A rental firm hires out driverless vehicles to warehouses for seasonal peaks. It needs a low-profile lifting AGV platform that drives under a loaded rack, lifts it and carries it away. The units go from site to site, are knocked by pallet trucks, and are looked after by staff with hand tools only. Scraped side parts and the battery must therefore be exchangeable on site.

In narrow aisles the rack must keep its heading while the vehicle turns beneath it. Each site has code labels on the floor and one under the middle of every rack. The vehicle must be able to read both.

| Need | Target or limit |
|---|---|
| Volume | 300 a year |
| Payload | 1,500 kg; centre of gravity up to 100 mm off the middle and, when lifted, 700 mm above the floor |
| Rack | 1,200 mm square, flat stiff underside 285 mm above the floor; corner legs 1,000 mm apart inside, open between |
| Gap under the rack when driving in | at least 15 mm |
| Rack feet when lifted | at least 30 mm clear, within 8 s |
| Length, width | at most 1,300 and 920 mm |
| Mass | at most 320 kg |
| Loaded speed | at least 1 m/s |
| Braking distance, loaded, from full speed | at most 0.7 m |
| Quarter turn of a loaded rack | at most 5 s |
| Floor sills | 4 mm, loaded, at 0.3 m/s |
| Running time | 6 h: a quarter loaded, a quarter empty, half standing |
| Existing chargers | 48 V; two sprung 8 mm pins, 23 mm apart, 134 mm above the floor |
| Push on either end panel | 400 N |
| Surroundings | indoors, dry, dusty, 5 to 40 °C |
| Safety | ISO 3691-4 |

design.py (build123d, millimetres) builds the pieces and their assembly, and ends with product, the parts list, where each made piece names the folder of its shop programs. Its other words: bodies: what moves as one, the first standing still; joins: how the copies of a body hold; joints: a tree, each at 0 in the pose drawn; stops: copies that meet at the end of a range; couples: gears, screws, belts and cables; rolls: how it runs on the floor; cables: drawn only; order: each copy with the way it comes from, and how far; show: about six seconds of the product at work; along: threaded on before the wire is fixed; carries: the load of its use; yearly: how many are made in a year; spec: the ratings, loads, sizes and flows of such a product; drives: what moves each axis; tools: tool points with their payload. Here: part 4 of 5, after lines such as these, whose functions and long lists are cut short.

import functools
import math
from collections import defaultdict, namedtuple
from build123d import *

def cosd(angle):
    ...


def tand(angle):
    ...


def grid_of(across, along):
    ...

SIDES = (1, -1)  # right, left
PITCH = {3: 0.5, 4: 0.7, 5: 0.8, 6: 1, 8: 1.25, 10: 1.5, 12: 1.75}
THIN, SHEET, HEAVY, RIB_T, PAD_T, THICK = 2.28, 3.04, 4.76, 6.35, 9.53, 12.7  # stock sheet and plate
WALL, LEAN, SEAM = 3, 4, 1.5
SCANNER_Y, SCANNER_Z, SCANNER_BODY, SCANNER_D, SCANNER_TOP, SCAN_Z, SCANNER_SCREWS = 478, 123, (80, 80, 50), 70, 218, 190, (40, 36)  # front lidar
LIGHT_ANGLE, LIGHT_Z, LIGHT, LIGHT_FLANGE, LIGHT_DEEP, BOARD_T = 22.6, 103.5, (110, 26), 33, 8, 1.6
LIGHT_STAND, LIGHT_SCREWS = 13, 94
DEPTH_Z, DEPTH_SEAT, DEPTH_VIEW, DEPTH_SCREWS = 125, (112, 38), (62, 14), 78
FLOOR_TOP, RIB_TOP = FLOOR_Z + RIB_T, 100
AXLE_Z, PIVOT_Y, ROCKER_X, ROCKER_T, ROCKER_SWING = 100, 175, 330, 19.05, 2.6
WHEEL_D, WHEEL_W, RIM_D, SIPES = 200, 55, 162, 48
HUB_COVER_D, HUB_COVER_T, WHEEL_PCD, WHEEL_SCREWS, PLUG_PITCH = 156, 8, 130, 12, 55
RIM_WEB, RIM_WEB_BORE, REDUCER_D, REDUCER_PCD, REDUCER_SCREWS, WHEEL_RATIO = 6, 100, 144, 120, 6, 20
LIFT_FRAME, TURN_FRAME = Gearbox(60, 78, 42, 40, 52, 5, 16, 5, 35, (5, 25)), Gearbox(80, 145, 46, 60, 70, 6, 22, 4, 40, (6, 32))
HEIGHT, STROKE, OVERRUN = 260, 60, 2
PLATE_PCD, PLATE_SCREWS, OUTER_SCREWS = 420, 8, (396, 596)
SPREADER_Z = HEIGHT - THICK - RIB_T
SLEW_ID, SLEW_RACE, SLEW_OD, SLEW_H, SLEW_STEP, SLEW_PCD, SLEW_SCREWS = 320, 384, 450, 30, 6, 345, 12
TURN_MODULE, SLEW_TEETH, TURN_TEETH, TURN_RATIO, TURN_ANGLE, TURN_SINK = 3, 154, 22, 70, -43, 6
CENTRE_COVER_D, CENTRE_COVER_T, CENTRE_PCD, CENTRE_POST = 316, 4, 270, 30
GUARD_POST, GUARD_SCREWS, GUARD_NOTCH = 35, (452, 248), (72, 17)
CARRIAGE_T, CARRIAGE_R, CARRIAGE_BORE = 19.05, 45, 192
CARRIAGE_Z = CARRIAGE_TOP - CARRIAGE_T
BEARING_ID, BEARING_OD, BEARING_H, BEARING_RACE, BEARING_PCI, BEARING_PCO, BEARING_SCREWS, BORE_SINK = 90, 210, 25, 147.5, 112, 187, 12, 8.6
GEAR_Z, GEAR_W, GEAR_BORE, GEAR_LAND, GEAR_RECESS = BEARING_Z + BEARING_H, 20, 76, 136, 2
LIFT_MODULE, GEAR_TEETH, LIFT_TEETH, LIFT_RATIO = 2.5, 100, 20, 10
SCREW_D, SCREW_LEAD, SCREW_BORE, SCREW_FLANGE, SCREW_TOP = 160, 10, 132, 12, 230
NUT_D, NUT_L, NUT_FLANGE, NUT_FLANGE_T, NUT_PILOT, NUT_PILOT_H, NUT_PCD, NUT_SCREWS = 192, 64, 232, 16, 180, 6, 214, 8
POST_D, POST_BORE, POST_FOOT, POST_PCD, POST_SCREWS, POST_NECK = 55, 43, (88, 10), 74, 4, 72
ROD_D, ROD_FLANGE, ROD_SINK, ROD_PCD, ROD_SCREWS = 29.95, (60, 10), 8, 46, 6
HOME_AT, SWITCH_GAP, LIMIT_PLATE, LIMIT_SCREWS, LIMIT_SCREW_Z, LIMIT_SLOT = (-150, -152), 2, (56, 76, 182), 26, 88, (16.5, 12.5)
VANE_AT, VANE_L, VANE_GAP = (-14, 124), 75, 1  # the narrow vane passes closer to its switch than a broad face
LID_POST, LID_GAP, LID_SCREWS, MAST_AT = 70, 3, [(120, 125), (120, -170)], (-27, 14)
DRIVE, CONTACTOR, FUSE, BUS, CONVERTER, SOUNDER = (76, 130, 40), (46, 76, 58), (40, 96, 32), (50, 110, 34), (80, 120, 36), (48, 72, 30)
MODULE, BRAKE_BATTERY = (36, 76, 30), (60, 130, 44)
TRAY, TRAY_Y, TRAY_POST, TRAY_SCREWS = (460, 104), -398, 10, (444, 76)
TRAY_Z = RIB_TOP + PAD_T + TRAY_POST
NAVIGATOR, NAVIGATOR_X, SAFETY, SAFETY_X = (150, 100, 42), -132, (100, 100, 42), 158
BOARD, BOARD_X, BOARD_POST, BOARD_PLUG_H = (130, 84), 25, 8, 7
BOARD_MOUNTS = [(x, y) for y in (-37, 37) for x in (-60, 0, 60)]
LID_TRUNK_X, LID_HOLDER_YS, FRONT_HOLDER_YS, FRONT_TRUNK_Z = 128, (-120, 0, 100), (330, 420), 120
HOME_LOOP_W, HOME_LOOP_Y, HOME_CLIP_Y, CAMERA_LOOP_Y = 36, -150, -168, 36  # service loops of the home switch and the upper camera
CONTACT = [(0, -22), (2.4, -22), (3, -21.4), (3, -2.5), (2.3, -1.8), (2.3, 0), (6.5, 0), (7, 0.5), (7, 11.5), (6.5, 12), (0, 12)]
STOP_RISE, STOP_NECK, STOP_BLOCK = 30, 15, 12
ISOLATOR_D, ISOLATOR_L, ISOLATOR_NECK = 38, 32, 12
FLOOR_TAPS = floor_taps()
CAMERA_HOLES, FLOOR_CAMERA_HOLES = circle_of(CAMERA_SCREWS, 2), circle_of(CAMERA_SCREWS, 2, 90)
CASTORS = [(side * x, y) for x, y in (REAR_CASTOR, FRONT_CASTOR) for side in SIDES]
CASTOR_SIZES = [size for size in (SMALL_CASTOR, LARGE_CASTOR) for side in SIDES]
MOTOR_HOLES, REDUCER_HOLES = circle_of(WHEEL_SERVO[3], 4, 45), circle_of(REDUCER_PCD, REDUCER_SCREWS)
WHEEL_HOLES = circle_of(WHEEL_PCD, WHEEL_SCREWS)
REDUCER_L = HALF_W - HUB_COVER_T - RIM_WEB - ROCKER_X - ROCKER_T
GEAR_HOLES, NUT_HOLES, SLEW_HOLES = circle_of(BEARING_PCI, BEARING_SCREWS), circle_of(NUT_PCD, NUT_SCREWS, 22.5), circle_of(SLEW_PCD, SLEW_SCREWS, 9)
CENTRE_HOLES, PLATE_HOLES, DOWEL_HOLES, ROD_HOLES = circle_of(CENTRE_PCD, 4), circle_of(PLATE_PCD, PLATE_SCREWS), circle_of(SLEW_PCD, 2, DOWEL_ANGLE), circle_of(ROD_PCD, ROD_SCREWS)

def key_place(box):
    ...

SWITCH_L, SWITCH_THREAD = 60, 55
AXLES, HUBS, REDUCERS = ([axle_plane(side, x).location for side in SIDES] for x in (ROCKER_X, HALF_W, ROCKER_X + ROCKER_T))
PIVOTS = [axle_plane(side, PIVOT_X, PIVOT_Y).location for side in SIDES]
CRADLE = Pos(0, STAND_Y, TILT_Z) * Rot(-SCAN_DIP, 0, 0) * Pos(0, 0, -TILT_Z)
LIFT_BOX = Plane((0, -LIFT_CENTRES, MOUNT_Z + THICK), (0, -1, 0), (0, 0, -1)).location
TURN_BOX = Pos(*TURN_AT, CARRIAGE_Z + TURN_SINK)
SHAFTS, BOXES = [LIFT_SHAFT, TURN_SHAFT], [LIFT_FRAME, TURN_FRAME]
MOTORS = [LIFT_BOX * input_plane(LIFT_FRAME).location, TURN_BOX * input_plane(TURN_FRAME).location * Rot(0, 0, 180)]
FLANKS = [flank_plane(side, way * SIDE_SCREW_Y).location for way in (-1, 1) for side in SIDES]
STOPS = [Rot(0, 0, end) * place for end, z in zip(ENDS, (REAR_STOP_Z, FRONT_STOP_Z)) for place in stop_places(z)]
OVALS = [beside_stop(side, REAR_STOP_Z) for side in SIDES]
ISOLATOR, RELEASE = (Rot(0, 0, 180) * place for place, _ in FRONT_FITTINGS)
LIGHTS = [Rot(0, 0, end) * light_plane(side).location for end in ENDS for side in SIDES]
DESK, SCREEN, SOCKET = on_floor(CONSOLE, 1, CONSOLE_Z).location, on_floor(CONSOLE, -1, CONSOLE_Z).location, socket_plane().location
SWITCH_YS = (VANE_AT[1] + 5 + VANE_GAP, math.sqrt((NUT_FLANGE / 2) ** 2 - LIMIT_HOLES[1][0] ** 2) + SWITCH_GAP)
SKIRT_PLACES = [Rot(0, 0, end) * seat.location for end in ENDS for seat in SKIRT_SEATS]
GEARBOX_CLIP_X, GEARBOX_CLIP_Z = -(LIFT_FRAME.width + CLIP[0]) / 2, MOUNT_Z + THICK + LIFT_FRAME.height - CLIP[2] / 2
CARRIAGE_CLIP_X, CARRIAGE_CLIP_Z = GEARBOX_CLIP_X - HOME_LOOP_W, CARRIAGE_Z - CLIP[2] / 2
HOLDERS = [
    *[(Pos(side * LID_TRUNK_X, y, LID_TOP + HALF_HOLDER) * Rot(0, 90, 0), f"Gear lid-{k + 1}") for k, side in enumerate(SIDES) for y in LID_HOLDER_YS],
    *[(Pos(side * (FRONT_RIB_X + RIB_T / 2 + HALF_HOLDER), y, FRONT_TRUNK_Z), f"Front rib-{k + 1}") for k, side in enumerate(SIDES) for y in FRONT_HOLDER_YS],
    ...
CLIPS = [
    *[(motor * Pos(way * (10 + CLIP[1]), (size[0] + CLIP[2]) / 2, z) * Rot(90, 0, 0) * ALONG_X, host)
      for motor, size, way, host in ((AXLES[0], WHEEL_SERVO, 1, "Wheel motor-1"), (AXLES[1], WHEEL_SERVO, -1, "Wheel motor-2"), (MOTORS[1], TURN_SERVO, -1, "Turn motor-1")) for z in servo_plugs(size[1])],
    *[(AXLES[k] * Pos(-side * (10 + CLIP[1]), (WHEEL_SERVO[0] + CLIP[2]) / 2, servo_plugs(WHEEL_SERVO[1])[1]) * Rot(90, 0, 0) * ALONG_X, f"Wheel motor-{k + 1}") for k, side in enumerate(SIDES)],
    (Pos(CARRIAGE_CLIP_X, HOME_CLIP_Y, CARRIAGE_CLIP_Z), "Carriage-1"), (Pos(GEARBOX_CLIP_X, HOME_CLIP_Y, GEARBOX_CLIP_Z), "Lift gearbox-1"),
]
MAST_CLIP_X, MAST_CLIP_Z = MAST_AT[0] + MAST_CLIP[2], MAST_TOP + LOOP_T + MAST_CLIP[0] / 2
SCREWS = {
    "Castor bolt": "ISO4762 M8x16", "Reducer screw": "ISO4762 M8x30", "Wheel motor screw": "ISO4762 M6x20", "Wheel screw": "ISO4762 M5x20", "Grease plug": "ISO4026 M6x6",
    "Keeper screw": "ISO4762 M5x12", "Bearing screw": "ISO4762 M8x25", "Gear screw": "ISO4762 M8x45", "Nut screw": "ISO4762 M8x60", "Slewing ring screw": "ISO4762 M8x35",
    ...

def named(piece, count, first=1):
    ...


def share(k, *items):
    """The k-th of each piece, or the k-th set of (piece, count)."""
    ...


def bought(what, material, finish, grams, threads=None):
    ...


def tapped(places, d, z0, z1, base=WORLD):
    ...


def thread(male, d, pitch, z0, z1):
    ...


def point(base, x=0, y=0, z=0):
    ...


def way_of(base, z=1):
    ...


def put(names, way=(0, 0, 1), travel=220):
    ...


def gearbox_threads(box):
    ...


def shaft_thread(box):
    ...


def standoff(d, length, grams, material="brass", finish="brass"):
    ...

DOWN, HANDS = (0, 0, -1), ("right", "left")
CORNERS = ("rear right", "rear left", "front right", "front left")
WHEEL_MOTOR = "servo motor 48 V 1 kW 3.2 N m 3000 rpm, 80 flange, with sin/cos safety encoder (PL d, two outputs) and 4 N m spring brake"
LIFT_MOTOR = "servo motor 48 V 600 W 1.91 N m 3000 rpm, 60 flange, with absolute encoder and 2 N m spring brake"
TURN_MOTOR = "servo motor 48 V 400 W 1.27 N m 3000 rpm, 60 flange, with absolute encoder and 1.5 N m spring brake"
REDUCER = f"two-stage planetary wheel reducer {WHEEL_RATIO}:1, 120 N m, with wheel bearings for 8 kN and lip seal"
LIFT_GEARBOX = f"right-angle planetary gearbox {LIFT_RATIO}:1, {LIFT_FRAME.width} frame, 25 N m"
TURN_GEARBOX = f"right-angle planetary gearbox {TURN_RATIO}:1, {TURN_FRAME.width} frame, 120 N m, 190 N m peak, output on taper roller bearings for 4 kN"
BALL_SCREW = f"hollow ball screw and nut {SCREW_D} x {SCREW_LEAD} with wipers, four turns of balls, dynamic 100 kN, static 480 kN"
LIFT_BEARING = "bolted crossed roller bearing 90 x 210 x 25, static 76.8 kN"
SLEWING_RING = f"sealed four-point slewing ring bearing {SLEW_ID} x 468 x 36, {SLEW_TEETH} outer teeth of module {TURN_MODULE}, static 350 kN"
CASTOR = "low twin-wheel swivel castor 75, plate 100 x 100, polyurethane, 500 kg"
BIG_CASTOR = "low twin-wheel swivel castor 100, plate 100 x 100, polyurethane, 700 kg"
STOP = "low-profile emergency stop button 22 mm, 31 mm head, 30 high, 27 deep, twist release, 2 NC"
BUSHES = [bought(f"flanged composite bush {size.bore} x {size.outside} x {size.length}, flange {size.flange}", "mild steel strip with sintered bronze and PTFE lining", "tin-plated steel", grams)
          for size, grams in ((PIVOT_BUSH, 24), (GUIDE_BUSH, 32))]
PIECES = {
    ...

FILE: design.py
    "Bumper": bought("safety edge 22 x 16 with switch strip, 8.2 kOhm, and a plug in its lead", "rubber EPDM", "#3c3e45 rubber", 330),
    "Rocker buffer": bought("rubber buffer 20 x 15 with M6 stud", "rubber", "black rubber", 12, thread(True, 6, 1, 0, -6)),
    "Castor plate": bought(CASTOR, "steel", "zinc steel", 650), "Castor fork": bought(CASTOR, "steel", "zinc steel", 680), "Castor wheels": bought(CASTOR, "polyurethane on steel", "#2a2a2e plastic", 620),
    "Front castor plate": bought(BIG_CASTOR, "steel", "zinc steel", 650), "Front castor fork": bought(BIG_CASTOR, "steel", "zinc steel", 760),
    "Front castor wheels": bought(BIG_CASTOR, "polyurethane on steel", "#2a2a2e plastic", 1200),
    "Pivot bush": BUSHES[0], "Upper guide bush": BUSHES[1], "Lower guide bush": BUSHES[1],
    "Wheel motor": bought(WHEEL_MOTOR, "aluminium", "black paint", 2900), "Wheel motor rotor": bought(WHEEL_MOTOR, "steel", "steel", 1000),
    "Lift motor": bought(LIFT_MOTOR, "aluminium", "black paint", 1550), "Lift motor rotor": bought(LIFT_MOTOR, "steel", "steel", 550),
    "Turn motor": bought(TURN_MOTOR, "aluminium", "black paint", 1300), "Turn motor rotor": bought(TURN_MOTOR, "steel", "steel", 450),
    "Wheel reducer spindle": bought(REDUCER, "steel", "steel", 2300, tapped(REDUCER_HOLES, 8, 0, 12)), "Wheel reducer input": bought(REDUCER, "steel", "steel", 220),
    "Wheel reducer housing": bought(REDUCER, "steel", "blackened steel", 2400, tapped(WHEEL_HOLES, 5, REDUCER_L, REDUCER_L - 14)),
    "Lift gearbox": bought(LIFT_GEARBOX, "aluminium", "aluminium", 1000, gearbox_threads(LIFT_FRAME)), "Lift gearbox input": bought(LIFT_GEARBOX, "steel", "steel", 110),
    "Lift gearbox output": bought(LIFT_GEARBOX, "steel", "steel", 130, shaft_thread(LIFT_FRAME)),
    "Turn gearbox": bought(TURN_GEARBOX, "aluminium", "aluminium", 3400, gearbox_threads(TURN_FRAME)), "Turn gearbox input": bought(TURN_GEARBOX, "steel", "steel", 110),
    "Turn gearbox output": bought(TURN_GEARBOX, "steel", "steel", 560, shaft_thread(TURN_FRAME)),
    "Lift key": bought("parallel key DIN6885 A 5 x 5 x 25, steel C45", "steel C45", "bright steel", 4.7),
    "Turn key": bought("parallel key DIN6885 A 6 x 6 x 32, steel C45", "steel C45", "bright steel", 8.7),
    "Lift pinion washer": bought("shaft end washer 5.5 x 22 x 2", "steel", "zinc steel", 6), "Turn pinion washer": bought("shaft end washer 6.6 x 30 x 2", "steel", "zinc steel", 11),
    "Stop washer": bought("shaft end washer 10.5 x 40 x 4, hardened", "hardened steel", "blackened steel", 37),
    "Lift bearing outer ring": bought(LIFT_BEARING, "bearing steel", "ground steel", 3041),
    "Lift bearing inner ring": bought(LIFT_BEARING, "bearing steel", "ground steel", 1859, tapped(GEAR_HOLES, 8, BEARING_H, 0)),
    "Ball screw": bought(BALL_SCREW, "bearing steel", "bright steel", 7300),
    "Ball nut": bought(BALL_SCREW, "bearing steel", "grey steel", 6100, tapped(NUT_HOLES, 8, 0, -NUT_FLANGE_T)),
    "Slewing ring inner": bought(SLEWING_RING, "bearing steel", "blackened steel", 8200),
    "Slewing ring outer": bought(SLEWING_RING, "bearing steel", "blackened steel", 11000, tapped(PLATE_HOLES, 10, SLEW_H + SLEW_STEP, SLEW_H + SLEW_STEP - 20)),
    "Centre standoff": standoff(4, CENTRE_POST, 10.6), "Tray standoff": standoff(4, TRAY_POST, 3.4), "Board standoff": standoff(3, BOARD_POST, 1.7),
    "Lid standoff": standoff(4, LID_POST, 25), "Guard standoff": standoff(4, GUARD_POST, 12.4), "Limit vane": standoff(5, VANE_L, 36, "steel", "zinc steel"),
    "Cable mast": standoff(4, LID_POST, 25), "Mast clip": bought("cable clamp for 4 mm, with a hole for M4", "pa6", "black plastic", 0.5),  # they hold the upper camera's lead clear of the turning bore
    "Code camera": bought("code reading camera with ring light 24 V 3 W", "aluminium", "black paint", 90, tapped(CAMERA_HOLES, 4, 0, 8)),
    "Depth camera": bought("depth camera USB 5 V 2 W", "aluminium", "black paint", 75, tapped([(u * DEPTH_SCREWS / 2, 0) for u in SIDES], 3, 0, -7)),
    "Rear lidar": bought("2D lidar 24 V 2 W", "aluminium", "#8a8d96 paint", 140),
    "Front lidar": bought("safety lidar 24 V 5 W, IEC 61496-3 type 3, PL d, protective field 3 m, eight fields chosen by paired inputs, two safe outputs, 40 m scan over Ethernet",
                          "aluminium", "black paint", 670, tapped(grid_of(*SCANNER_SCREWS), 4, 0, 9)),
    "Proximity switch": bought("inductive proximity switch M12 x 1, 24 V, flush, range 3 mm, PNP, normally open", "brass", "nickel", 25, thread(True, 12, 1, 0, -SWITCH_THREAD)),
    "Battery": bought("lithium iron phosphate battery 48 V 40 Ah with protection board and thermistors", "steel", "#24344f paint", 18000),
    "Servo drive": bought("servo drive 48 V, 30 A, 75 A peak, CANopen, with 24 V logic supply, braking resistor, brake output and release input, SS1 and safe torque off", "aluminium", "black paint", 480),
    "Contactor": bought("DC contactor 48 V 100 A, coil 24 V, with mirror contact", "pa6", "black plastic", 330),
    "Main fuse": bought("covered fuse holder 80 V with a fuse of 80 A", "pa6", "black plastic", 110),
    "Branch fuses": bought("covered fuse block 80 V 100 A with branch fuses of 32 A and 7.5 A", "pa6", "black plastic", 120),
    "Battery isolator": bought("battery isolator 60 V 100 A with removable key, 22 mm neck", "pa6", "#c0281e plastic", 110, thread(True, 22, 1, 0, ISOLATOR_NECK)),
    "Isolator nut": bought("panel nut M22 x 1", "brass", "nickel", 6, thread(False, 22, 1, 0, 4)),
    "Precharge relay": bought("precharge relay 48 V, coil 24 V, with a resistor of 22 Ohm", "pa6", "black plastic", 90),
    "Diode module": bought("diode module with two fused inputs 48 V 7.5 A and a signal contact", "pa6", "grey plastic", 80),
    "Brake battery": bought("buffer battery 24 V 1.2 Ah, NiMH, with charger and fuse", "pa6", "grey plastic", 560),
    "Release button": bought("momentary push button 16 mm with guard collar, spring return, 24 V 3 A, lit, 2 NO", "stainless steel", "stainless steel", 26, thread(True, 16, 1, 0, -18)),
    "Bus block": bought("two-pole distribution block 80 V 100 A, with two fuses of 40 A and two of 20 A", "pa6", "grey plastic", 230),
    "Converter": bought("DC-DC converter 48 V to 24 V 6 A, fused, with remote on", "aluminium", "aluminium", 420),
    "Sounder": bought("voice sounder 24 V 3 W", "ABS", "black plastic", 80),
    "Navigation controller": bought("navigation computer 24 V 20 W with inertial sensor, CAN, Ethernet and Wi-Fi", "aluminium", "#50535a paint", 650),
    "Safety controller": bought("two-channel safety controller 24 V 6 W, PL d, with two sin/cos encoder inputs (safe speed, direction and standstill), safe outputs of 2 A and a standby supply input",
                                "pa6", "yellow plastic", 380),
    "Display": bought("touch display 4.3 inch 24 V 2 W with adhesive gasket", "glass", "#34363c plastic", 150),
    "Cable holder": bought("self-adhesive cable holder 25 x 56", "pa6", "grey plastic", 3), "Cable clip": bought("self-adhesive cable clip 14 x 14 with tie", "pa6", "grey plastic", 1),
    "Antenna": bought("self-adhesive Wi-Fi antenna", "FR4", "black plastic", 3),
    "Power button": bought("push button 16 mm, lit 24 V", "stainless steel", "stainless steel", 14, thread(True, 16, 1, 0, -18)),
    "Push button": bought("push button 16 mm, black", "aluminium", "#2c2e33 paint", 10, thread(True, 16, 1, 0, -18)),
    "Button nut": bought("panel nut M16 x 1", "brass", "nickel", 3, thread(False, 16, 1, 0, 3)),
    "Pendant port": bought("panel socket 22 mm for the pendant, with cap", "pa6", "#2c2e33 plastic", 18, thread(True, 22, 1, 0, -14)),
    "Port nut": bought("panel nut M22 x 1", "brass", "nickel", 6, thread(False, 22, 1, 0, 4)),
    "Emergency stop body": bought(STOP, "pa6", "black plastic", 14, thread(True, 22, 1.5, 0, -STOP_NECK)), "Emergency stop ring": bought(STOP, "pa6", "yellow plastic", 2),
    "Emergency stop head": bought(STOP, "pa6", "#d8283c plastic", 8), "Emergency stop nut": bought(STOP, "pa6", "grey plastic", 4, thread(False, 22, 1.5, 0, 6)),
    "Emergency stop contacts": bought(STOP, "pa6", "grey plastic", 14),
}

# Every screw has thread lock, except those that pass through ABS or PC, which it would crack
for name in SCREWS.keys() - {"Cover screw", "Ledge screw", "Deck screw", "Mast screw", "Centre cover screw", "Upper camera screw", "Depth camera screw", "Socket screw", "Light screw", "Guard screw", "Panel screw"}:
    PIECES[name]["lock"] = "thread lock"
PIECES["Socket contact"]["threads"] = thread(True, 6, PITCH[6], CONTACT[3][1], CONTACT[0][1])
PIECES["Carriage"]["threads"] = [{**thread(False, 12, 1, 0, 0)[0], "from": [*HOME_AT, 0], "to": [*HOME_AT, CARRIAGE_T]}]
STUCK = {f"{piece}-{k + 1}": host for piece, places in (("Cable holder", HOLDERS), ("Cable clip", CLIPS)) for k, (_, host) in enumerate(places)}


def stuck_to(*hosts):
    return [name for name, host in STUCK.items() if host in hosts]


BODIES = {
    "frame": ["Floor plate-1"],
    "lift screw": ["Lift bearing inner ring-1", "Lift gear-1", "Ball screw-1", *named("Gear screw", BEARING_SCREWS)],
    "lift pinion": ["Lift pinion-1", "Lift gearbox output-1", "Lift key-1", "Lift pinion washer-1", "Lift pinion screw-1"],
    "lift rotor": ["Lift motor rotor-1", "Lift gearbox input-1"],
    "carriage": ["Carriage-1", "Nut carrier-1", "Ball nut-1", "Slewing ring inner-1", "Turn gearbox-1", "Turn motor-1", "Centre cover-1", "Code camera-2", "Proximity switch-3", "Switch nut-5",
                 "Ring guard-1", "Limit vane-1", *named("Small motor screw", 4, 5), *stuck_to("Turn motor-1", "Carriage-1"),
                 *share(0, ("Guide rod", 4), ("Stop washer", 4), ("Rod stop screw", 4), ("Rod screw", 4 * ROD_SCREWS), ("Nut screw", NUT_SCREWS), ("Slewing ring screw", SLEW_SCREWS), ("Dowel", 2),
                        ("Turn gearbox screw", 4), ("Centre standoff", 4), ("Centre cover screw", 4), ("Upper camera screw", 2), ("Guard standoff", 4), ("Guard screw", 4))],
    "turntable": ["Lift plate-1", "Spreader-1", "Slewing ring outer-1", *named("Plate screw", PLATE_SCREWS), *named("Outer plate screw", 4)],
    "turn pinion": ["Turn pinion-1", "Turn gearbox output-1", "Turn key-1", "Turn pinion washer-1", "Turn pinion screw-1"],
    "turn rotor": ["Turn motor rotor-1", "Turn gearbox input-1"],
}
UP, ACROSS = [0, 0, 1], [1, 0, 0]
JOINTS = [
    {"name": "lift", "type": "slide", "on": "frame", "moves": "carriage", "at": [0, 0, CARRIAGE_Z], "axis": UP, "range": [-OVERRUN, STROKE + OVERRUN]},
    {"name": "turntable", "type": "hinge", "on": "carriage", "moves": "turntable", "at": [0, 0, SPREADER_Z], "axis": UP},
    {"name": "lift screw", "type": "hinge", "on": "frame", "moves": "lift screw", "at": [0, 0, GEAR_Z], "axis": UP},
    {"name": "lift pinion", "type": "hinge", "on": "frame", "moves": "lift pinion", "at": point(LIFT_BOX), "axis": UP},
    {"name": "lift rotor", "type": "hinge", "on": "frame", "moves": "lift rotor", "at": point(MOTORS[0]), "axis": [0, 1, 0]},
    {"name": "turn pinion", "type": "hinge", "on": "carriage", "moves": "turn pinion", "at": point(TURN_BOX), "axis": UP},
    {"name": "turn rotor", "type": "hinge", "on": "carriage", "moves": "turn rotor", "at": point(MOTORS[1]), "axis": ACROSS},
]
COUPLES = [
    {"follows": "lift screw", "drive": "lift", "ratio": -360 / SCREW_LEAD, "between": ["Ball screw-1", "Ball nut-1"], "unit": True},
    {"follows": "lift pinion", "drive": "lift screw", "ratio": -GEAR_TEETH / LIFT_TEETH, "between": ["Lift pinion-1", "Lift gear-1"]},
    {"follows": "lift rotor", "drive": "lift pinion", "ratio": LIFT_RATIO, "between": ["Lift gearbox input-1", "Lift gearbox output-1"], "unit": True},
    {"follows": "turn pinion", "drive": "turntable", "ratio": -SLEW_TEETH / TURN_TEETH, "between": ["Turn pinion-1", "Slewing ring outer-1"]},
    {"follows": "turn rotor", "drive": "turn pinion", "ratio": TURN_RATIO, "between": ["Turn gearbox input-1", "Turn gearbox output-1"], "unit": True},
]
# Lift: 1.91 N m x 50 x 0.89, less 8 N m in the bearing, on a lead of 10 at 0.8; 1500 kg at 100 off centre asks 31 kN with dry bushes. Wheels: 3.2 N m x 20 x 0.9; their drives limit the peak to the reducer's rated 120 N m
# Turntable: 1.27 N m x 70 x 0.9 x 7 x 0.97; its drive limits the peak to the gearbox's rated 120 N m, and the brake's 105 N m stay under that too
DRIVES = [
    {"joint": "lift", "by": ["Lift motor-1", "Lift motor rotor-1"], "rated": 38000, "peak": 50000, "speed": 10, "brake": True},
    {"joint": "turntable", "by": ["Turn motor-1", "Turn motor rotor-1"], "rated": 540, "peak": 810, "speed": 30, "brake": True},
]
HARD_STOPS = [{"joint": "lift", "at": -OVERRUN, "between": ["Guide rod-1", "Upper guide bush-1"]}, {"joint": "lift", "at": STROKE + OVERRUN, "between": ["Stop washer-1", "Lower guide bush-1"]}]

# The frame and the rockers are MIG welded; the tyres are cured onto their rims; pads, lenses, caps and arches are bonded with methacrylate
JOINS = [
    *[[name, "Floor plate-1", "weld"] for name in ["Bearing seat-1", "Cross beam-1", "Seat rib-1", "Rear rib-1",
                                                  *share(0, ("Inner rib", 2), ("Long rib", 2), ("Front rib", 2), ("Cheek", 4), ("Pivot lug", 4), ("Lug tie", 4), ("Panel post", 4), ("Skirt tab", 8))]],
    *[["Bearing seat-1", name, "weld"] for name in ["Inner rib-2", "Seat rib-1", *named("Long rib", 2)]],
    *[[name, "Cross beam-1", "weld"] for name in share(0, ("Long rib", 2), ("Front rib", 2), ("Pivot lug", 4))],
    *[[f"Lug tie-{2 * k + i}", f"Pivot lug-{2 * k + j}", "weld"] for k in (0, 1) for i in (1, 2) for j in (1, 2)],
    *[[name, "Rear rib-1", "weld"] for name in share(0, ("Long rib", 2), ("Cheek", 4), ("Castor pad", 2))],
    *[[name, across, "weld"] for name in named("Long rib", 2) for across in ("Inner rib-1", "Inner rib-2", "Seat rib-1")],
    *[[f"Deck tab-{k}", f"Front rib-{k}", "weld"] for k in (1, 2)],
    *[[f"Cheek-{k + 1}", f"Castor pad-{k // 2 + 1}", "weld"] for k in range(4)],
    *[[f"{bush} guide bush-{k}", f"Guide post-{k}", "press"] for k in range(1, 5) for bush in ("Upper", "Lower")],
    *[[f"Cover pad-{k + 1}", ("Tall cover-1", "Low cover-1")[k // 2], "glue"] for k in range(4)],
    *[[name, "Low cover-1", "glue"] for name in named("Deck pad", 2)],
    *[[f"Lens-{k + 1}", ("Rear panel-1", "Front panel-1")[k // 2], "glue"] for k in range(4)],
    *[[name, "Rear panel-1", "glue"] for name in ["Display-1", *named("Oval cap", 2), *named("Antenna", 2)]],
    *[[name, host, "glue"] for name, host in STUCK.items()],
    *[[f"Wheel arch-{k}", f"Arch stay-{k}", "glue"] for k in (1, 2)],
    *[[name, "Carriage-1", "press"] for name in named("Dowel", 2)],
    *[[f"Bumper-{k}", f"End skirt-{k}", "glue"] for k in (1, 2)],
]

for k, (hand, side) in enumerate(zip(HANDS, SIDES)):
    n, rocker, wheel, rotor = k + 1, f"{hand} rocker", f"{hand} wheel", f"{hand} rotor"
    BODIES[rocker] = [*share(k, "Rocker plate", "Rocker boss", ("Boss screw", 4), "Rocker pad", "Rocker gusset", ("Pivot bush", 2), "Wheel motor", ("Wheel motor screw", 4), "Wheel reducer spindle",
                             ("Reducer screw", REDUCER_SCREWS)), *share(k, "Front castor plate"), *share(k + 2, ("Castor bolt", 4)), *stuck_to(f"Wheel motor-{n}")]
    BODIES[wheel] = share(k, "Rim", "Tyre", "Hub cover", "Wheel reducer housing", ("Wheel screw", WHEEL_SCREWS), ("Grease plug", 2))
    BODIES[rotor] = share(k, "Wheel motor rotor", "Wheel reducer input")
    JOINTS += [{"name": rocker, "type": "hinge", "on": "frame", "moves": rocker, "at": point(PIVOTS[k]), "axis": ACROSS, "range": [-ROCKER_SWING, ROCKER_SWING], "holds_by": "load"},
               {"name": wheel, "type": "hinge", "on": rocker, "moves": wheel, "at": point(HUBS[k], z=-WHEEL_W / 2), "axis": ACROSS},
               {"name": rotor, "type": "hinge", "on": rocker, "moves": rotor, "at": point(AXLES[k]), "axis": ACROSS}]
    COUPLES.append({"follows": rotor, "drive": wheel, "ratio": -WHEEL_RATIO, "between": share(k, "Wheel reducer input", "Wheel reducer housing"), "unit": True})
    DRIVES.append({"joint": wheel, "by": share(k, "Wheel motor", "Wheel motor rotor"), "rated": 57, "peak": 120, "speed": 860, "brake": True})
    HARD_STOPS += [{"joint": rocker, "at": at, "between": [f"Rocker plate-{n}", stop]} for at, stop in ((ROCKER_SWING, f"Rocker buffer-{2 * k + 1}"), (-ROCKER_SWING, f"Stop bar-{n}"))]
    JOINS += [*[[name, f"Rocker plate-{n}", "weld"] for name in share(k, "Rocker pad", "Rocker gusset")], [*share(k, "Rocker gusset", "Rocker pad"), "weld"],
              *[[name, f"Rocker boss-{n}", "press"] for name in share(k, ("Pivot bush", 2))], [*share(k, "Tyre", "Rim"), "overmould"]]

CASTOR_PARTS = [share(k, f"{kind} plate", f"{kind} fork", f"{kind} wheels") for kind in ("Castor", "Front castor") for k in (0, 1)]
for k, (corner, (x, y), size) in enumerate(zip(CORNERS, CASTORS, CASTOR_SIZES)):
    fork, wheel = f"{corner} swivel", f"{corner} castor wheel"
    BODIES[fork], BODIES[wheel] = ([name] for name in CASTOR_PARTS[k][1:])
    JOINTS += [{"name": fork, "type": "hinge", "on": "frame" if k < 2 else f"{HANDS[k - 2]} rocker", "moves": fork, "at": [x, y, size.height - 14], "axis": UP},
               {"name": wheel, "type": "hinge", "on": fork, "moves": wheel, "at": [x, y - size.trail, size.d / 2], "axis": ACROSS}]


def group(name, steps):
    return {"group": name, "steps": steps}


def first(names):
    return {"put": names if isinstance(names, list) else [names]}


def castor_steps(k):
    return [put(CASTOR_PARTS[k], DOWN, 130), put(share(k, ("Castor bolt", 4)), DOWN, 130)]


def rocker_steps(k):
    hand, out, inward = HANDS[k], (SIDES[k], 0, 0), (-SIDES[k], 0, 0)
    outer_bush, inner_bush = share(k, ("Pivot bush", 2))
    return [group(f"{hand} wheel", [first(share(k, "Rim")), {"put": share(k, "Tyre"), "in_place": "poured"}]),
            group(f"{hand} boss", [first(share(k, "Rocker boss")), put(outer_bush, out, 30), put(inner_bush, inward, 30)]),
            group(f"{hand} rocker", [
                first(share(k, "Rocker plate")), put(share(k, "Rocker pad"), inward, 60), put(share(k, "Rocker gusset"), UP, 60),
                put(f"@{hand} boss", inward, 50), put(share(k, ("Boss screw", 4)), inward, 40), *castor_steps(k + 2),
                put(share(k, "Wheel reducer spindle", "Wheel reducer input", "Wheel reducer housing"), out, 40), put(share(k, ("Reducer screw", REDUCER_SCREWS)), inward, 40),
                put(share(k, "Wheel motor", "Wheel motor rotor"), inward, 50), put(share(k, ("Wheel motor screw", 4)), inward, 170), put(stuck_to(f"Wheel motor-{k + 1}"), UP, 30),
                put(f"@{hand} wheel", out, 60), put(share(k, "Hub cover"), out, 20), put(share(k, ("Wheel screw", WHEEL_SCREWS), ("Grease plug", 2)), out, 40)]),
            put(f"@{hand} rocker"), put(share(k, "Pivot pin"), out, 120), put(share(k, "Keeper"), UP, 80), put(share(k, ("Keeper screw", 2)), out, 50),
            put(share(k, ("Stop post", 2))), put(share(k, "Stop bar")), put(share(k, ("Stop bar screw", 2)))]


def gearbox_steps(k, name):
    """A gearbox gets its key and its motor."""
    back = way_of(MOTORS[k], -1)
    return [first(share(0, f"{name} gearbox", f"{name} gearbox input", f"{name} gearbox output")), put(f"{name} key-1", way_of(SHAFTS[k] * key_place(BOXES[k])), 30),
            put(share(0, f"{name} motor", f"{name} motor rotor"), back, 45), put(share(k, ("Small motor screw", 4)), back, 160)]


def pinion_steps(k, name):
    out = way_of(SHAFTS[k])
    return [put(f"{name} pinion-1", out, 50), put(f"{name} pinion washer-1", out, 20), put(f"{name} pinion screw-1", out, 40)]


def post_steps(k):
    return [group(f"guide {k + 1}", [first(share(k, "Guide post")), put(share(k, "Upper guide bush"), UP, 30), put(share(k, "Lower guide bush"), DOWN, 110), put(share(k, "Guide rod"), UP, 150),
                                     put(share(k, "Stop washer"), DOWN, 30), put(share(k, "Rod stop screw"), DOWN, 40)]), put(f"@guide {k + 1}")]


def corner_steps(k):
    """A stop button, without its contacts, and a light bar go into their panel."""
    out, back, behind = way_of(STOPS[k]), way_of(STOPS[k], -1), way_of(LIGHTS[k], -1)
    return [put(share(k, "Emergency stop body", "Emergency stop ring", "Emergency stop head"), out, 50), put(share(k, "Emergency stop nut"), back, 40),
            put(share(k, "Lens"), behind, 40), put(share(k, "Light board"), behind, 40), put(share(k, ("Light screw", 2)), behind, 40)]


def contact_steps(*corners):
    return [put(share(k, "Emergency stop contacts"), way_of(STOPS[k], -1), 20) for k in corners]


REARWARD, FORWARD = (0, -1, 0), (0, 1, 0)
ORDER = [
    first("Floor plate-1"), put("Bearing seat-1"), put("Cross beam-1"), put(named("Pivot lug", 4)), put(named("Lug tie", 4)), put(named("Long rib", 2)), put(["Seat rib-1", *named("Inner rib", 2), "Rear rib-1"]),
    put(named("Front rib", 2) + named("Cheek", 4) + named("Panel post", 4) + named("Skirt tab", 8)), put(named("Castor pad", 2) + named("Deck tab", 2)),
    put(named("Rocker buffer", 4)), *castor_steps(0), *castor_steps(1),
    group("front lidar", [first("Lidar cradle-1"), put("Front lidar-1", UP, 20), put(named("Front lidar screw", 4), DOWN, 60),
                          *[put(share(k, part), (side, 0, 0), 30) for k, side in enumerate(SIDES) for part in ("Lidar stand", ("Tilt washer", 2), ("Tilt screw", 2))]]),
    put(["@front lidar", "Lidar bridge-1"]), put(named("Stand screw", 4) + named("Bridge screw", 3)),
    # The front panel goes on while a straight driver still reaches its screws from behind
    group("front panel", [first("Front panel-1"), put("Depth camera-1", REARWARD, 40), put(named("Depth camera screw", 2), FORWARD, 30), *corner_steps(2), *corner_steps(3),
                          put("Battery isolator-1", way_of(ISOLATOR, -1), 50), put("Isolator nut-1", way_of(ISOLATOR), 50),
                          put("Release button-1", way_of(RELEASE), 50), put("Button nut-4", way_of(RELEASE, -1), 40)]),
    put("@front panel", FORWARD, 150), put(named("Panel screw", 4, 5), REARWARD, 60),
    *rocker_steps(0), *rocker_steps(1), *contact_steps(2, 3), put(named("Cover bracket", 4)), put(named("Bracket screw", 8)),
    put(["Code camera-1", "Cable mast-1", "Limit plate-1", "Brake battery-1", *named("Lid standoff", 4)]), put(named("Floor camera screw", 2), DOWN, 40), put(named("Limit plate screw", 2), REARWARD, 30),
    put(["Lift bearing outer ring-1", "Lift bearing inner ring-1"]), put(named("Bearing screw", BEARING_SCREWS)),
    put("Lift gear-1"), put(named("Gear lid", 2)), put(named("Lid screw", 4)), put(stuck_to(*named("Gear lid", 2))),
    put(["Ball screw-1", "Ball nut-1"]), put(named("Gear screw", BEARING_SCREWS)), put("Nut carrier-1"), put("Cable mast-2"), put("Mast clip-1"), put("Mast screw-1"),
    put(named("Switch nut", 2, 3), UP, 80), put(named("Proximity switch", 2), FORWARD, 70), put(named("Switch nut", 2), FORWARD, 70),
    put(share(0, "Main fuse", "Branch fuses", "Precharge relay", "Diode module", "Bus block", "Converter", "Sounder", ("Servo drive", 4), ("Contactor", 2))),
    put(named("Case screw", len(FLOOR_TAPS["case"]))),
    *[step for k in range(4) for step in post_steps(k)], put(named("Post screw", 4 * POST_SCREWS)),
    group("tray", [first("Tray-1"), put(["Navigation controller-1", "Safety controller-1", *named("Board standoff", len(BOARD_MOUNTS))], UP, 30), put("Interface board-1", UP, 50),
                   put(named("Controller screw", 4) + named("Board screw", len(BOARD_MOUNTS)), UP, 60)]),
    put(named("Tray standoff", 4)), put("@tray"), put(named("Tray screw", 4)), put(named("Cable holder", len(HOLDERS))[2 * len(LID_HOLDER_YS):]),
    group("lift drive", [*gearbox_steps(0, "Lift"), put("Gearbox mount-1", DOWN, 60), put(named("Lift gearbox screw", 4), DOWN, 60), *pinion_steps(0, "Lift")]),
    put(named("Mount spacer", 4)), put("@lift drive"), put(named("Mount washer", 4)), put(named("Mount screw", 4)), put(stuck_to("Lift gearbox-1"), (-1, 0, 0), 30),
    group("turn drive", [*gearbox_steps(1, "Turn"), put(stuck_to("Turn motor-1"), REARWARD, 30)]),
    group("carriage", [first("Carriage-1"), put(named("Dowel", 2), UP, 30), put("@turn drive", DOWN, 60), put(named("Turn gearbox screw", 4), UP, 60),
                       put(["Proximity switch-3", "Limit vane-1", *stuck_to("Carriage-1")], DOWN, 40), put("Switch nut-5", DOWN, 60)]),
    put("@carriage"), put(named("Nut screw", NUT_SCREWS) + named("Rod screw", 4 * ROD_SCREWS) + named("Centre standoff", 4) + named("Guard standoff", 4), UP, 80),
    put(["Slewing ring inner-1", "Slewing ring outer-1"], UP, 60), put(named("Slewing ring screw", SLEW_SCREWS), UP, 60), *pinion_steps(1, "Turn"),
    put("Ring guard-1", UP, 100), put(named("Guard screw", 4), UP, 60),
    group("centre cover", [first("Centre cover-1"), put("Code camera-2", DOWN, 20), put(named("Upper camera screw", 2), UP, 20)]), put("@centre cover", UP, 60), put(named("Centre cover screw", 4), UP, 30),
    *[step for k, side in enumerate(SIDES) for step in (group(f"arch {k + 1}", [first(share(k, "Arch stay")), put(share(k, "Wheel arch"), (side, 0, 0), 40)]), put(f"@arch {k + 1}", (side, 0, 0), 60))],
    put(named("Arch screw", 8)),
    *[step for k, side in enumerate(SIDES) for step in (put(share(k, "Side skirt", "Mirrored side skirt"), (side, 0, 0), 30), put(share(k, ("Skirt screw", 4)), (side, 0, 0), 30))],
    put("End skirt-1", REARWARD), put("End skirt-2", FORWARD), *[put(share(k, "End skirt screw"), way_of(place), 30) for k, place in enumerate(SKIRT_PLACES)],
    put("Bumper-1", REARWARD), put("Bumper-2", FORWARD),
    group("socket", [first("Socket body-1"), put(named("Socket contact", 2), REARWARD, 60), put(named("Contact washer", 2), FORWARD, 30), put(named("Contact nut", 2), FORWARD, 30),
                     put(named("Cable lug", 2), FORWARD, 30), put(named("Contact nut", 2, 3), FORWARD, 30)]),
    group("rear panel", [
        first("Rear panel-1"), put("@socket", REARWARD, 70), put(named("Socket screw", 4), FORWARD, 60), put("Display-1", way_of(SCREEN), 50), put("Button plate-1", way_of(DESK), 40),
        put(["Power button-1", *named("Push button", 2), "Pendant port-1"], way_of(DESK), 60), put([*named("Button nut", 3), "Port nut-1"], way_of(DESK, -1), 50),
        *[step for k in range(2) for step in (put(share(k, "Oval cap"), way_of(OVALS[k]), 40), put(share(k, "Antenna"), way_of(OVALS[k], -1), 40), *corner_steps(k))], *contact_steps(0, 1)]),
    put("@rear panel", REARWARD, 150), put(named("Panel screw", 4), FORWARD, 25),
    put("Battery-1"), put(named("Battery screw", 4)),
    # No cable is fast to a cover, and both slide off lengthwise with the lift down: the low one, over battery and main fuse, after six screws; the tall one once the rear lidar is out
    group("tall cover", [first("Tall cover-1"), *[put(share(k, "Cover pad"), way_of(FLANKS[k], -1), 30) for k in (0, 1)]]),
    group("low cover", [first("Low cover-1"), *[put(share(k, "Cover pad"), way_of(FLANKS[k], -1), 30) for k in (2, 3)], put(named("Deck pad", 2), DOWN, 30)]),
    put("@tall cover", REARWARD, 600), put("Rear lidar-1", UP, 60), put(named("Rear lidar screw", 4) + named("Ledge screw", 2), UP, 60),
    put("Spreader-1", UP, 30), put("Lift plate-1", UP, 30), put(named("Plate screw", PLATE_SCREWS) + named("Outer plate screw", 4), UP, 50),
    put("@low cover", FORWARD, 600), *[put(share(k, ("Cover screw", 2)), way_of(FLANKS[k]), 30) for k in range(4)], put(named("Deck screw", 2), UP, 30),
]


BEND = 4  # a cable's bend radius, in diameters


def cable(d, finish, *way):
    """A cable by the corners of its way, bent at four diameters. A body's name starts the part that it holds; from there to the last part it hangs free."""
    parts, radius, through = [("frame", [])], BEND * d, []
    for item in way:
        parts.append((item, [])) if isinstance(item, str) else parts[-1][1].append(Vector(*item))
    for body, corners in [part for part in parts if part[1]]:
        legs = [(b - a).normalized() for a, b in zip(corners, corners[1:])]
        stops = [(corners[0], legs[0])]
        for corner, u, v in zip(corners[1:], legs, legs[1:]):
            half = u.get_angle(v) / 2
            if half > 1:
                stops += [(corner - u * radius * tand(half), u), (corner + (v - u).normalized() * radius * (1 / cosd(half) - 1), (u + v).normalized()), (corner + v * radius * tand(half), v)]
        stops.append((corners[-1], legs[-1]))
        through += [[body, [round(c, 2) for c in at], [round(c, 4) for c in heading]] for k, (at, heading) in enumerate(stops) if not k or (at - stops[k - 1][0]).length > 0.5]
    return {"d": d, "finish": finish, "through": through}


def service_loop(d, rising, fixed, clip_z):
    """A U that hangs between a leg from the carriage and a leg from a level clip of the frame. Its bight rolls up by half the lift, and is still below the clip's bend at the upper stop."""
    top = clip_z - BEND * d - OVERRUN
    return (*rising, top - STROKE / 2), "frame", (*fixed, top), (*fixed, clip_z)


RED, BLACK, ORANGE, GREEN, BLUE, VIOLET, YELLOW, GREY = (f"{colour} rubber" for colour in ("#c0281e", "black", "#e07818", "#2e8b4a", "#2858b0", "#6a3c9a", "#e0c020", "grey"))
DRIVE_TOP, CONTACTOR_TOP, FUSE_TOP, BUS_TOP, CONVERTER_TOP, SOUNDER_TOP, MODULE_TOP, BRAKE_TOP = (
    FLOOR_TOP + size[2] for size in (DRIVE, CONTACTOR, FUSE, BUS, CONVERTER, SOUNDER, MODULE, BRAKE_BATTERY))
CONTROLLER_TOP, BOARD_TOP, LAMP_PLUG = TRAY_Z + HEAVY + NAVIGATOR[2], TRAY_Z + HEAVY + BOARD_POST + BOARD_T + BOARD_PLUG_H, -LIGHT_STAND - BOARD_T - 6

# 48 V, on cores of 16 mm2 (red, black): battery, main fuse of 80 A beside its plug, isolator, branch fuses, drive contactor, bus block. From the bus, 6 mm2 at 40 A to each wheel drive, 2.5 mm2 at 20 A to the others.
# Precharge: the relay bridges the drive contactor through 22 Ohm (2.4 A) until the drives report 90 % of the battery's voltage; only then does the safety controller close the contactor.
# Charging, 48 V, 25 A, on 10 mm2: socket plus through the charge contactor and the fuse of 32 A, socket minus to the bus. The socket is dead until the charger feeds it.
# 24 V, 6 A (blue): the diode module feeds the converter from the battery (7.5 A) or from the socket, so a charger wakes a flat robot and the board can close the charge contactor.
#   The power button or the module's contact starts the converter. It feeds the board, both controllers and the logic of the drives, which so keep encoders and CAN in a stop.
# 3.3 V, 0.5 A: made on the interface board. 5 V for the depth camera comes from the navigation controller's USB port.
# Motors: each has its own drive (30 A, 75 A peak), one cable for phases and brake (orange) and one for its encoder (green). Rated and peak: a wheel 25 and 53 A, the lift 16 and 21 A, the turntable 11 and 15 A.
# Brake release, 24 V, 1.3 A, hold to run: while the release button is held, the brake battery runs the safety controller, also with the robot dead. Only the controller's safe output feeds the wheel
#   drives' release inputs, and only from standstill, with the drive contactor open and no stop button or bumper pressed. Letting go, a stop button, a bumper or more than 0.3 m/s drops it, and the spring
#   brakes close. A button that is already closed when the robot stops counts as stuck and releases nothing. 60 N push the empty robot.
# CAN (violet) joins the navigation controller, the board, the battery and, one after the other, the drives; between the drives its cable also carries their 24 V and both stop channels.
# Stop circuit (yellow): four stop buttons, two bumpers, the reset button and the front lidar's two safe outputs go to the safety controller. The drives brake under power at 1.2 m/s2 (SS1: 0.6 m from
#   1.2 m/s, 0.95 m from 1.5, in a field of 1.6 m), and only at rest do torque and brakes drop. A stop button or bumper then opens the drive contactor too, which its mirror contact must confirm.
# Safe speed: each wheel's safety encoder has a second lead to the safety controller, which takes speed and direction from the two and chooses the front lidar's field over its paired inputs: 1.6 m up
#   to 1.5 m/s, 0.6 m up to 0.7, 0.2 m up to 0.3 (with cut-outs for a rack's legs), and one each for a left curve, a right curve and turning on the spot. Too fast for the field is a stop, as is a mismatch.
#   Astern only the bumper is rated: the robot only backs onto its charger or out of a rack, at 0.05 m/s, and the controller stops it at 0.06. It then stands in 7 of the 8 mm that the bumper gives.
# Interface board: outputs for four light bars, the sounder and the charge contactor; inputs for the lift's two limit switches, the turntable's home switch and the mode button (grey).
# Navigation controller: both lidars' scans, both code cameras, the depth camera, the display, the pendant port, the diode module's contact and two antennas.
# Every sensor's cable carries its supply and return
CABLES = [
    # Right wheel motor and brake
    cable(10, ORANGE, "right rocker", (242, 10, 147), (242, 30, 147), "frame", (244, 138, 112), (244, 190, 112), (295, 240, 112), (295, 240, DRIVE_TOP)),
    # Right wheel encoder
    cable(4, GREEN, "right rocker", (186, 10, 147), (186, 46, 147), (232, 46, 147), (232, 63, 147), "frame", (232, 138, 106), (232, 190, 106), (295, 250, 106), (295, 250, DRIVE_TOP)),
    # Right wheel encoder, second output, to the safety controller
    cable(4, GREEN, "right rocker", (186, -10, 147), (186, -42, 147), (168, -42, 147), "frame", (124, -104, 124), (124, -140, 124), (124, -170, 150), (124, -320, 150), (124, -320, 184),
          (124, -366, 184), (124, -366, CONTROLLER_TOP)),
    # Left wheel motor and brake
    cable(10, ORANGE, "left rocker", (-242, 10, 147), (-242, 30, 147), "frame", (-244, 138, 112), (-244, 190, 112), (-295, 240, 112), (-295, 240, DRIVE_TOP)),
    # Left wheel encoder
    cable(4, GREEN, "left rocker", (-186, 10, 147), (-186, 46, 147), (-232, 46, 147), (-232, 63, 147), "frame", (-232, 138, 106), (-232, 190, 106), (-295, 250, 106), (-295, 250, DRIVE_TOP)),
    # Left wheel encoder, second output, to the safety controller
    cable(4, GREEN, "left rocker", (-186, -10, 147), (-186, -42, 147), (-168, -42, 147), "frame", (-104, -104, 124), (-104, -312, 124), (-104, -312, 184), (140, -312, 184), (140, -366, 184),
          (140, -366, CONTROLLER_TOP)),
    # Turntable motor and brake
    cable(7, ORANGE, "carriage", (311.7, -217, 96.9), (311.7, -217, 135), "frame", (324, -294, 165), (324, -294, 112), (246, -294, 112), (246, -294, DRIVE_TOP)),
    # Turntable encoder
    cable(4, GREEN, "carriage", (355.1, -217, 96.9), (355.1, -217, 135), "frame", (350, -304, 165), (350, -304, 114), (246, -304, 114), (246, -304, DRIVE_TOP)),
    # Battery plus to the main fuse
    cable(7, RED, (187, 290, 116), (216, 290, 116), (216, 234, 116), (146, 234, 116), (146, 234, FUSE_TOP)),
    # Main fuse to the isolator
    cable(7, RED, (98, 234, FUSE_TOP), (98, 234, 132), (206, 234, 132), (206, 370, 132), (206, 404, 156), (206, 424, 156), point(ISOLATOR, 0, 9, -WALL - ISOLATOR_L)),
    # Isolator to the branch fuses
    cable(7, RED, point(ISOLATOR, 0, -9, -WALL - ISOLATOR_L), (200, 428, 138), (200, 412, 138), (200, 346, 106), (200, 274, 106), (200, 224, 108), (200, 214, 108), (136, 120, 110), (136, -332, 110),
          (58, -332, 110), (58, -248, 110), (58, -248, FUSE_TOP)),
    # Battery minus to the bus
    cable(7, BLACK, (187, 308, 124), (216, 308, 124), (216, 154, 124), (132, 154, 116), (132, -204, 116), (82, -204, 116), (58, -204, 96), (-110, -204, 96), (-110, -260, 96), (-110, -260, BUS_TOP)),
    # Branch fuses on to the drive contactor
    cable(7, RED, (46, -248, FUSE_TOP), (46, -248, 72), (46, -252, 84), (46, -252, 118), (102, -252, 118), (102, -252, CONTACTOR_TOP)),
    # Drive contactor to the bus
    cable(7, RED, (94, -282, CONTACTOR_TOP), (94, -282, 120), (28, -282, 120), (16, -282, 116), (-86, -282, 116), (-86, -282, BUS_TOP)),
    # Socket plus to the charge contactor
    cable(6, RED, (12, -502, 113.5), (12, -502, 68), (-42, -502, 68), (-42, -502, 116), (-42, -286, 116), (-42, -286, CONTACTOR_TOP)),
    # Socket minus to the bus
    cable(6, BLACK, (-12, -502, 113.5), (-12, -502, 88), (-12, -384, 88), (-12, -356, 116), (-12, -290, 116), (-110, -290, 116), (-110, -290, BUS_TOP)),
    # Charge contactor to its branch fuse
    cable(6, RED, (-38, -250, CONTACTOR_TOP), (-38, -250, 116), (-8, -250, 116), (2, -246, 116), (32, -246, 116), (32, -294, 116), (32, -294, FUSE_TOP)),
    # Lift motor and brake
    cable(7, ORANGE, (-44, -280, 152), (-174, -280, 152), (-174, -280, 90), (-174, -284, 78), (-174, -284, DRIVE_TOP)),
    # Lift encoder
    cable(4, GREEN, (-44, -324, 152), (-56, -324, 152), (-94, -286, 152), (-180, -286, 152), (-180, -286, DRIVE_TOP)),
    # Bus plus to the right wheel drive
    cable(5, RED, (-86, -250, BUS_TOP), (-86, -250, 96), (-86, -210, 96), (72, -210, 96), (96, -210, 116), (140, -210, 116), (140, 116, 116), (214, 216, 106), (214, 216, DRIVE_TOP)),
    # Bus minus to the right wheel drive
    cable(5, BLACK, (-116, -256, BUS_TOP), (-116, -256, 102), (-116, -210, 102), (68, -210, 102), (92, -210, 122), (140, -210, 122), (140, 126, 122), (224, 236, 136), (224, 236, DRIVE_TOP)),
    # Bus plus to the left wheel drive
    cable(5, RED, (-86, -244, BUS_TOP), (-86, -244, 90), (-86, -204, 90), (76, -204, 90), (100, -204, 110), (130, -204, 110), (130, 194, 110), (-104, 194, 110), (-214, 216, 140),
          (-214, 216, DRIVE_TOP)),
    # Bus minus to the left wheel drive
    cable(5, BLACK, (-110, -266, BUS_TOP), (-110, -266, 102), (-110, -216, 102), (68, -216, 102), (96, -216, 130), (126, -216, 130), (126, -186, 130), (126, -168, 116), (126, 186, 116),
          (-146, 186, 116), (-218, 232, 136), (-218, 232, DRIVE_TOP)),
    # Bus plus to the lift drive
    cable(3, RED, (-90, -242, BUS_TOP), (-90, -242, 106), (-90, -218, 106), (-172, -218, 106), (-172, -218, DRIVE_TOP)),
    # Bus minus to the lift drive
    cable(3, BLACK, (-120, -254, BUS_TOP), (-120, -254, 102), (-120, -214, 102), (-172, -214, 102), (-172, -214, DRIVE_TOP)),
    # Bus plus to the turntable drive
    cable(3, RED, (-84, -288, BUS_TOP), (-84, -288, 102), (-84, -316, 102), (266, -316, 102), (276, -310, 102), (316, -310, 102), (316, -310, DRIVE_TOP)),
    # Bus minus to the turntable drive
    cable(3, BLACK, (-108, -294, BUS_TOP), (-108, -294, 102), (-108, -320, 102), (244, -320, 102), (252, -320, 106), (262, -320, 106), (276, -310, 106), (320, -310, 106), (320, -310, DRIVE_TOP)),
    # Branch fuse to the precharge relay
    cable(3, RED, (44, -288, FUSE_TOP), (44, -288, 76), (16, -288, 76), (16, -288, MODULE_TOP)),
    # Precharge relay to the bus
    cable(3, RED, (-10, -246, MODULE_TOP), (-10, -246, 86), (-10, -206, 86), (-88, -206, 86), (-88, -238, 86), (-88, -238, BUS_TOP)),
    # Branch fuse to the diode module
    cable(3, RED, (60, -298, FUSE_TOP), (60, -298, 98), (60, -322, 98), (134, -322, 98), (134, -322, 74), (134, -294, 74), (170, -294, 74), (170, -294, MODULE_TOP)),
    # Socket plus, from the charge contactor's stud, to the diode module
    cable(3, RED, (-36, -286, CONTACTOR_TOP), (-36, -286, 106), (-36, -324, 106), (-20, -324, 106), (-12, -324, 102), (174, -324, 102), (174, -324, 76), (174, -294, 76), (174, -294, MODULE_TOP)),
    # Diode module to the converter, with its remote on
    cable(4, RED, (170, -250, MODULE_TOP), (170, -250, 104), (126, -250, 104), (74, -250, 156), (34, -250, 156), (34, -210, 156), (34, -210, 108), (-292, -210, 108), (-292, -210, CONVERTER_TOP)),
    # Bus minus to the converter
    cable(3, BLACK, (-120, -258, BUS_TOP), (-120, -258, 110), (-120, -214, 110), (-292, -214, 110), (-292, -214, CONVERTER_TOP)),
    # Upper camera, high-flex: its service loop hangs inside the hollow screw, between its plug and the mast's clip
    cable(4, GREY, "carriage", (0, 0, 207), *service_loop(4, (0, 0), (MAST_CLIP_X, CAMERA_LOOP_Y), MAST_CLIP_Z), (MAST_CLIP_X, -8, MAST_CLIP_Z), (MAST_CLIP_X, -8, 148), (-28, 8, 118), (-28, 8, 38),
          (-162, 8, 38), (-162, 8, 124), (-162, -94, 124), (-152, -108, 124), (-152, -334, 124), (-152, -334, 184), (-152, -366, 184), (-152, -366, CONTROLLER_TOP)),
    # Floor camera
    cable(4, GREY, (-21.6, -4, 38), (-162, -4, 38), (-162, -4, 120), (-162, -98, 120), (-148, -116, 120), (-148, -126, 120), (-148, -134, 124), (-148, -334, 124), (-148, -334, 184), (-148, -366, 184),
          (-148, -366, CONTROLLER_TOP)),
    # Turntable home switch, high-flex: its service loop hangs over the gear lid, between a clip under the carriage and one on the lift's gearbox
    cable(3, GREY, "carriage", (*HOME_AT, 149), (*HOME_AT, 136), (CARRIAGE_CLIP_X, -186, 136), (CARRIAGE_CLIP_X, -186, CARRIAGE_CLIP_Z), (CARRIAGE_CLIP_X, HOME_LOOP_Y, CARRIAGE_CLIP_Z),
          *service_loop(3, (CARRIAGE_CLIP_X, HOME_LOOP_Y), (GEARBOX_CLIP_X, HOME_LOOP_Y), GEARBOX_CLIP_Z), (GEARBOX_CLIP_X, -202, GEARBOX_CLIP_Z), (GEARBOX_CLIP_X, -202, 110), (34, -202, 110),
          (34, -202, 160), (34, -322, 160), (62, -350, 160), (62, -368, 160), (62, -368, BOARD_TOP)),
    # Front lidar, safe outputs and supply
    cable(5, YELLOW, point(CRADLE, -4, 1, SCANNER_Z), (-4, 478, 66), (-4, 438, 66), (-196, 438, 66), (-196, 438, 108), (-196, 114, 108), (-124, 114, 108), (-124, -198, 108), (-124, -212, 98),
          (-124, -332, 98), (130, -332, 98), (130, -332, 188), (130, -372, 188), (130, -372, CONTROLLER_TOP)),
    # Front lidar, field inputs
    cable(4, YELLOW, point(CRADLE, 4, 5, SCANNER_Z), (4, 482, 84), (4, 442, 84), (-158, 442, 84), (-158, 442, 122), (-196, 442, 122), (-196, 230, 122), (-116, 110, 116), (-116, -308, 116),
          (-116, -308, 192), (154, -308, 192), (154, -366, 192), (154, -366, CONTROLLER_TOP)),
    # Front lidar, Ethernet
    cable(4, GREY, point(CRADLE, 1, -1, SCANNER_Z), (1, 476, 106), (1, 438, 106), (-172, 438, 106), (-180, 438, 110), (-200, 438, 110), (-200, 156, 110), (-200, 138, 124), (-200, 116, 124),
          (-144, 116, 124), (-144, -334, 124), (-144, -334, 184), (-144, -366, 184), (-144, -366, CONTROLLER_TOP)),
    # Depth camera
    cable(4, GREY, (-22, 530, 112.5), (-22, 530, 94), (-22, 488, 94), (-22, 464, 114), (-22, 438, 114), (-200, 438, 114), (-200, 150, 114), (-140, 150, 114), (-140, 126, 114), (-140, 112, 124),
          (-140, -334, 124), (-140, -334, 184), (-140, -366, 184), (-140, -366, CONTROLLER_TOP)),
    # Light bar 3
    cable(4, GREY, point(LIGHTS[2], z=LAMP_PLUG), (-258, 476, 102), (-258, 454, 102), (-236, 454, 102), (-226, 454, 108), (-204, 454, 108), (-204, 184, 108), (-204, 166, 122), (-204, 144, 122),
          (-136, 144, 122), (-136, -342, 122), (-100, -342, 122), (-48, -342, 174), (-24, -342, 174), (-24, -428, 174), (-24, -428, BOARD_TOP)),
    # Light bar 4
    cable(4, GREY, point(LIGHTS[3], z=LAMP_PLUG), (258, 476, 102), (258, 466, 102), (258, 458, 106), (258, 438, 106), (4, 438, 106), (-6, 438, 112), (-18, 438, 112), (-28, 438, 118), (-200, 438, 118),
          (-200, 144, 118), (-136, 144, 118), (-136, -328, 118), (-68, -328, 118), (-68, -328, 160), (-68, -360, 160), (0, -360, 160), (0, -428, 160), (0, -428, BOARD_TOP)),
    # Emergency stop 3
    cable(4, YELLOW, point(STOPS[2], 0, -10, -STOP_NECK - STOP_BLOCK / 2), (-274, 450, 118), (-228, 450, 118), (-220, 450, 122), (-200, 450, 122), (-200, 148, 122), (-132, 148, 122),
          (-132, -324, 122), (-66, -324, 122), (-66, -324, 184), (118, -324, 184), (118, -366, 184), (118, -366, CONTROLLER_TOP)),
    # Emergency stop 4
    cable(4, YELLOW, point(STOPS[3], 0, -10, -STOP_NECK - STOP_BLOCK / 2), (274, 450, 118), (194, 450, 118), (194, 400, 118), (194, 280, 138), (194, 194, 138), (-128, 194, 122), (-128, -294, 122),
          (-128, -302, 126), (-128, -322, 126), (-70, -322, 126), (-70, -322, 188), (118, -322, 188), (118, -370, 188), (118, -370, CONTROLLER_TOP)),
    # CAN to the battery
    cable(4, VIOLET, (-187, 282, 126), (-204, 282, 126), (-204, 142, 126), (-120, 142, 126), (-120, 118, 126), (-120, 100, 112), (-120, -206, 112), (38, -206, 112), (38, -206, 160), (38, -320, 160),
          (66, -348, 160), (66, -428, 160), (66, -428, BOARD_TOP)),
    # Top limit switch
    cable(3, GREY, (-14, SWITCH_YS[0] + SWITCH_L, 170), (-14, 204, 170), (-14, 204, 132), (-36, 186, 132), (-124, 186, 132), (-124, 140, 122), (-124, -290, 122), (-124, -314, 102), (-124, -332, 102), (38, -332, 102),
          (38, -332, 154), (38, -368, 154), (38, -368, BOARD_TOP)),
    # Bottom limit switch
    cable(3, GREY, (14, 177.2, 140), (14, 190, 140), (14, 190, 108), (-30, 190, 108), (-30, 108, 108), (-118, 108, 108), (-118, -206, 108), (50, -206, 108), (50, -252, 108), (50, -252, 156),
          (50, -368, 156), (50, -368, BOARD_TOP)),
    # Front bumper
    cable(3, YELLOW, (-396, 345.5, 40), (-396, 246, 40), (-318, 246, 40), (-318, 246, 82), (-192, 246, 82), (-192, 200, 104), (-134, 140, 114), (-134, -266, 114), (-134, -290, 94), (-134, -332, 94),
          (134, -332, 94), (134, -332, 184), (134, -368, 184), (134, -368, CONTROLLER_TOP)),
    # CAN to the turntable drive
    cable(4, VIOLET, (56, -428, BOARD_TOP), (56, -428, 162), (80, -428, 162), (108, -400, 162), (316, -400, 162), (316, -318, 162), (316, -318, DRIVE_TOP)),
    # Stop signals to the turntable drive
    cable(3, YELLOW, (198, -366, CONTROLLER_TOP), (198, -366, 180), (320, -366, 180), (320, -318, 180), (320, -318, DRIVE_TOP)),
    # On to the lift drive
    cable(5, VIOLET, (324, -308, DRIVE_TOP), (324, -308, 112), (268, -308, 112), (244, -328, 112), (146, -328, 112), (122, -328, 92), (-130, -328, 92), (-130, -300, 92), (-130, -282, 106),
          (-130, -254, 106), (-176, -254, 106), (-176, -214, 106), (-176, -214, DRIVE_TOP)),
    # On to the left wheel drive
    cable(5, VIOLET, (-176, -208, DRIVE_TOP), (-176, -208, 114), (-176, -176, 114), (-138, -138, 114), (-138, 114, 114), (-214, 226, 100), (-214, 226, DRIVE_TOP)),
    # On to the right wheel drive
    cable(5, VIOLET, (-224, 216, DRIVE_TOP), (-224, 216, 130), (-198, 202, 130), (90, 202, 130), (214, 222, 130), (214, 222, DRIVE_TOP)),
    # 24 V to the drives' logic
    cable(4, BLUE, (-292, -282, CONVERTER_TOP), (-292, -282, 88), (-238, -282, 88), (-238, -218, 88), (-238, -218, DRIVE_TOP)),
    # Brake battery to the safety controller, which also charges it
    cable(4, BLUE, (-40, 212, BRAKE_TOP), (-40, 212, 120), (-70, 188, 120), (-108, 188, 122), (-108, -316, 122), (-108, -316, 192), (144, -316, 192), (144, -366, 192), (144, -366, CONTROLLER_TOP)),
    # Release button, both channels, to the safety controller
    cable(4, YELLOW, point(RELEASE, z=-26), (-200, 432, 144), (-200, 260, 144), (-112, 126, 124), (-112, -306, 124), (-112, -306, 184), (148, -306, 184), (148, -366, 184), (148, -366, CONTROLLER_TOP)),
    # Brake release, from the safety controller to the right wheel drive
    cable(4, YELLOW, (150, -370, CONTROLLER_TOP), (150, -370, 188), (150, -296, 188), (150, -296, 120), (150, 132, 120), (222, 224, 140), (222, 224, DRIVE_TOP)),
    # Brake release, on to the left wheel drive
    cable(4, YELLOW, (214, 228, DRIVE_TOP), (214, 228, 114), (84, 202, 114), (-84, 202, 114), (-214, 236, 134), (-214, 236, DRIVE_TOP)),
    # 24 V to the board
    cable(4, BLUE, (-292, -290, CONVERTER_TOP), (-292, -290, 162), (-292, -400, 162), (-24, -400, 162), (-24, -368, 162), (-24, -368, BOARD_TOP)),

    # 24 V to the safety controller
    cable(4, BLUE, (-292, -286, CONVERTER_TOP), (-292, -286, 166), (-292, -402, 166), (-24, -402, 166), (4, -374, 166), (60, -374, 166), (84, -374, 186), (118, -374, 186),
          (118, -374, CONTROLLER_TOP)),
    # 24 V to the navigation controller
    cable(4, BLUE, (-296, -290, CONVERTER_TOP), (-296, -290, 184), (-198, -290, 184), (-198, -366, 184), (-198, -366, CONTROLLER_TOP)),
    # Sounder
    cable(3, GREY, (-272, -148, SOUNDER_TOP), (-272, -148, 118), (-140, -148, 118), (-140, -340, 118), (-98, -340, 118), (-60, -340, 156), (-46, -340, 156), (-18, -368, 156), (0, -368, 156),
          (0, -368, BOARD_TOP)),
    # Charge contactor's coil
    cable(3, GREY, (-24, -262, CONTACTOR_TOP), (-24, -262, 118), (-34, -262, 132), (-34, -262, 170), (-34, -368, 170), (12, -368, 170), (12, -368, BOARD_TOP)),
    # Drive contactor's coil and mirror contact
    cable(4, YELLOW, (116, -274, CONTACTOR_TOP), (116, -274, 100), (136, -274, 124), (136, -274, 188), (136, -372, 188), (136, -372, CONTROLLER_TOP)),
    # Precharge relay's coil
    cable(3, YELLOW, (12, -290, MODULE_TOP), (12, -290, 116), (12, -346, 116), (98, -346, 116), (112, -336, 116), (130, -336, 116), (130, -336, 180), (130, -366, 180), (130, -366, CONTROLLER_TOP)),
    # Diode module's contact
    cable(3, GREY, (170, -260, MODULE_TOP), (170, -260, 132), (170, -328, 132), (140, -328, 132), (88, -328, 184), (-66, -328, 184), (-66, -366, 184), (-66, -366, CONTROLLER_TOP)),
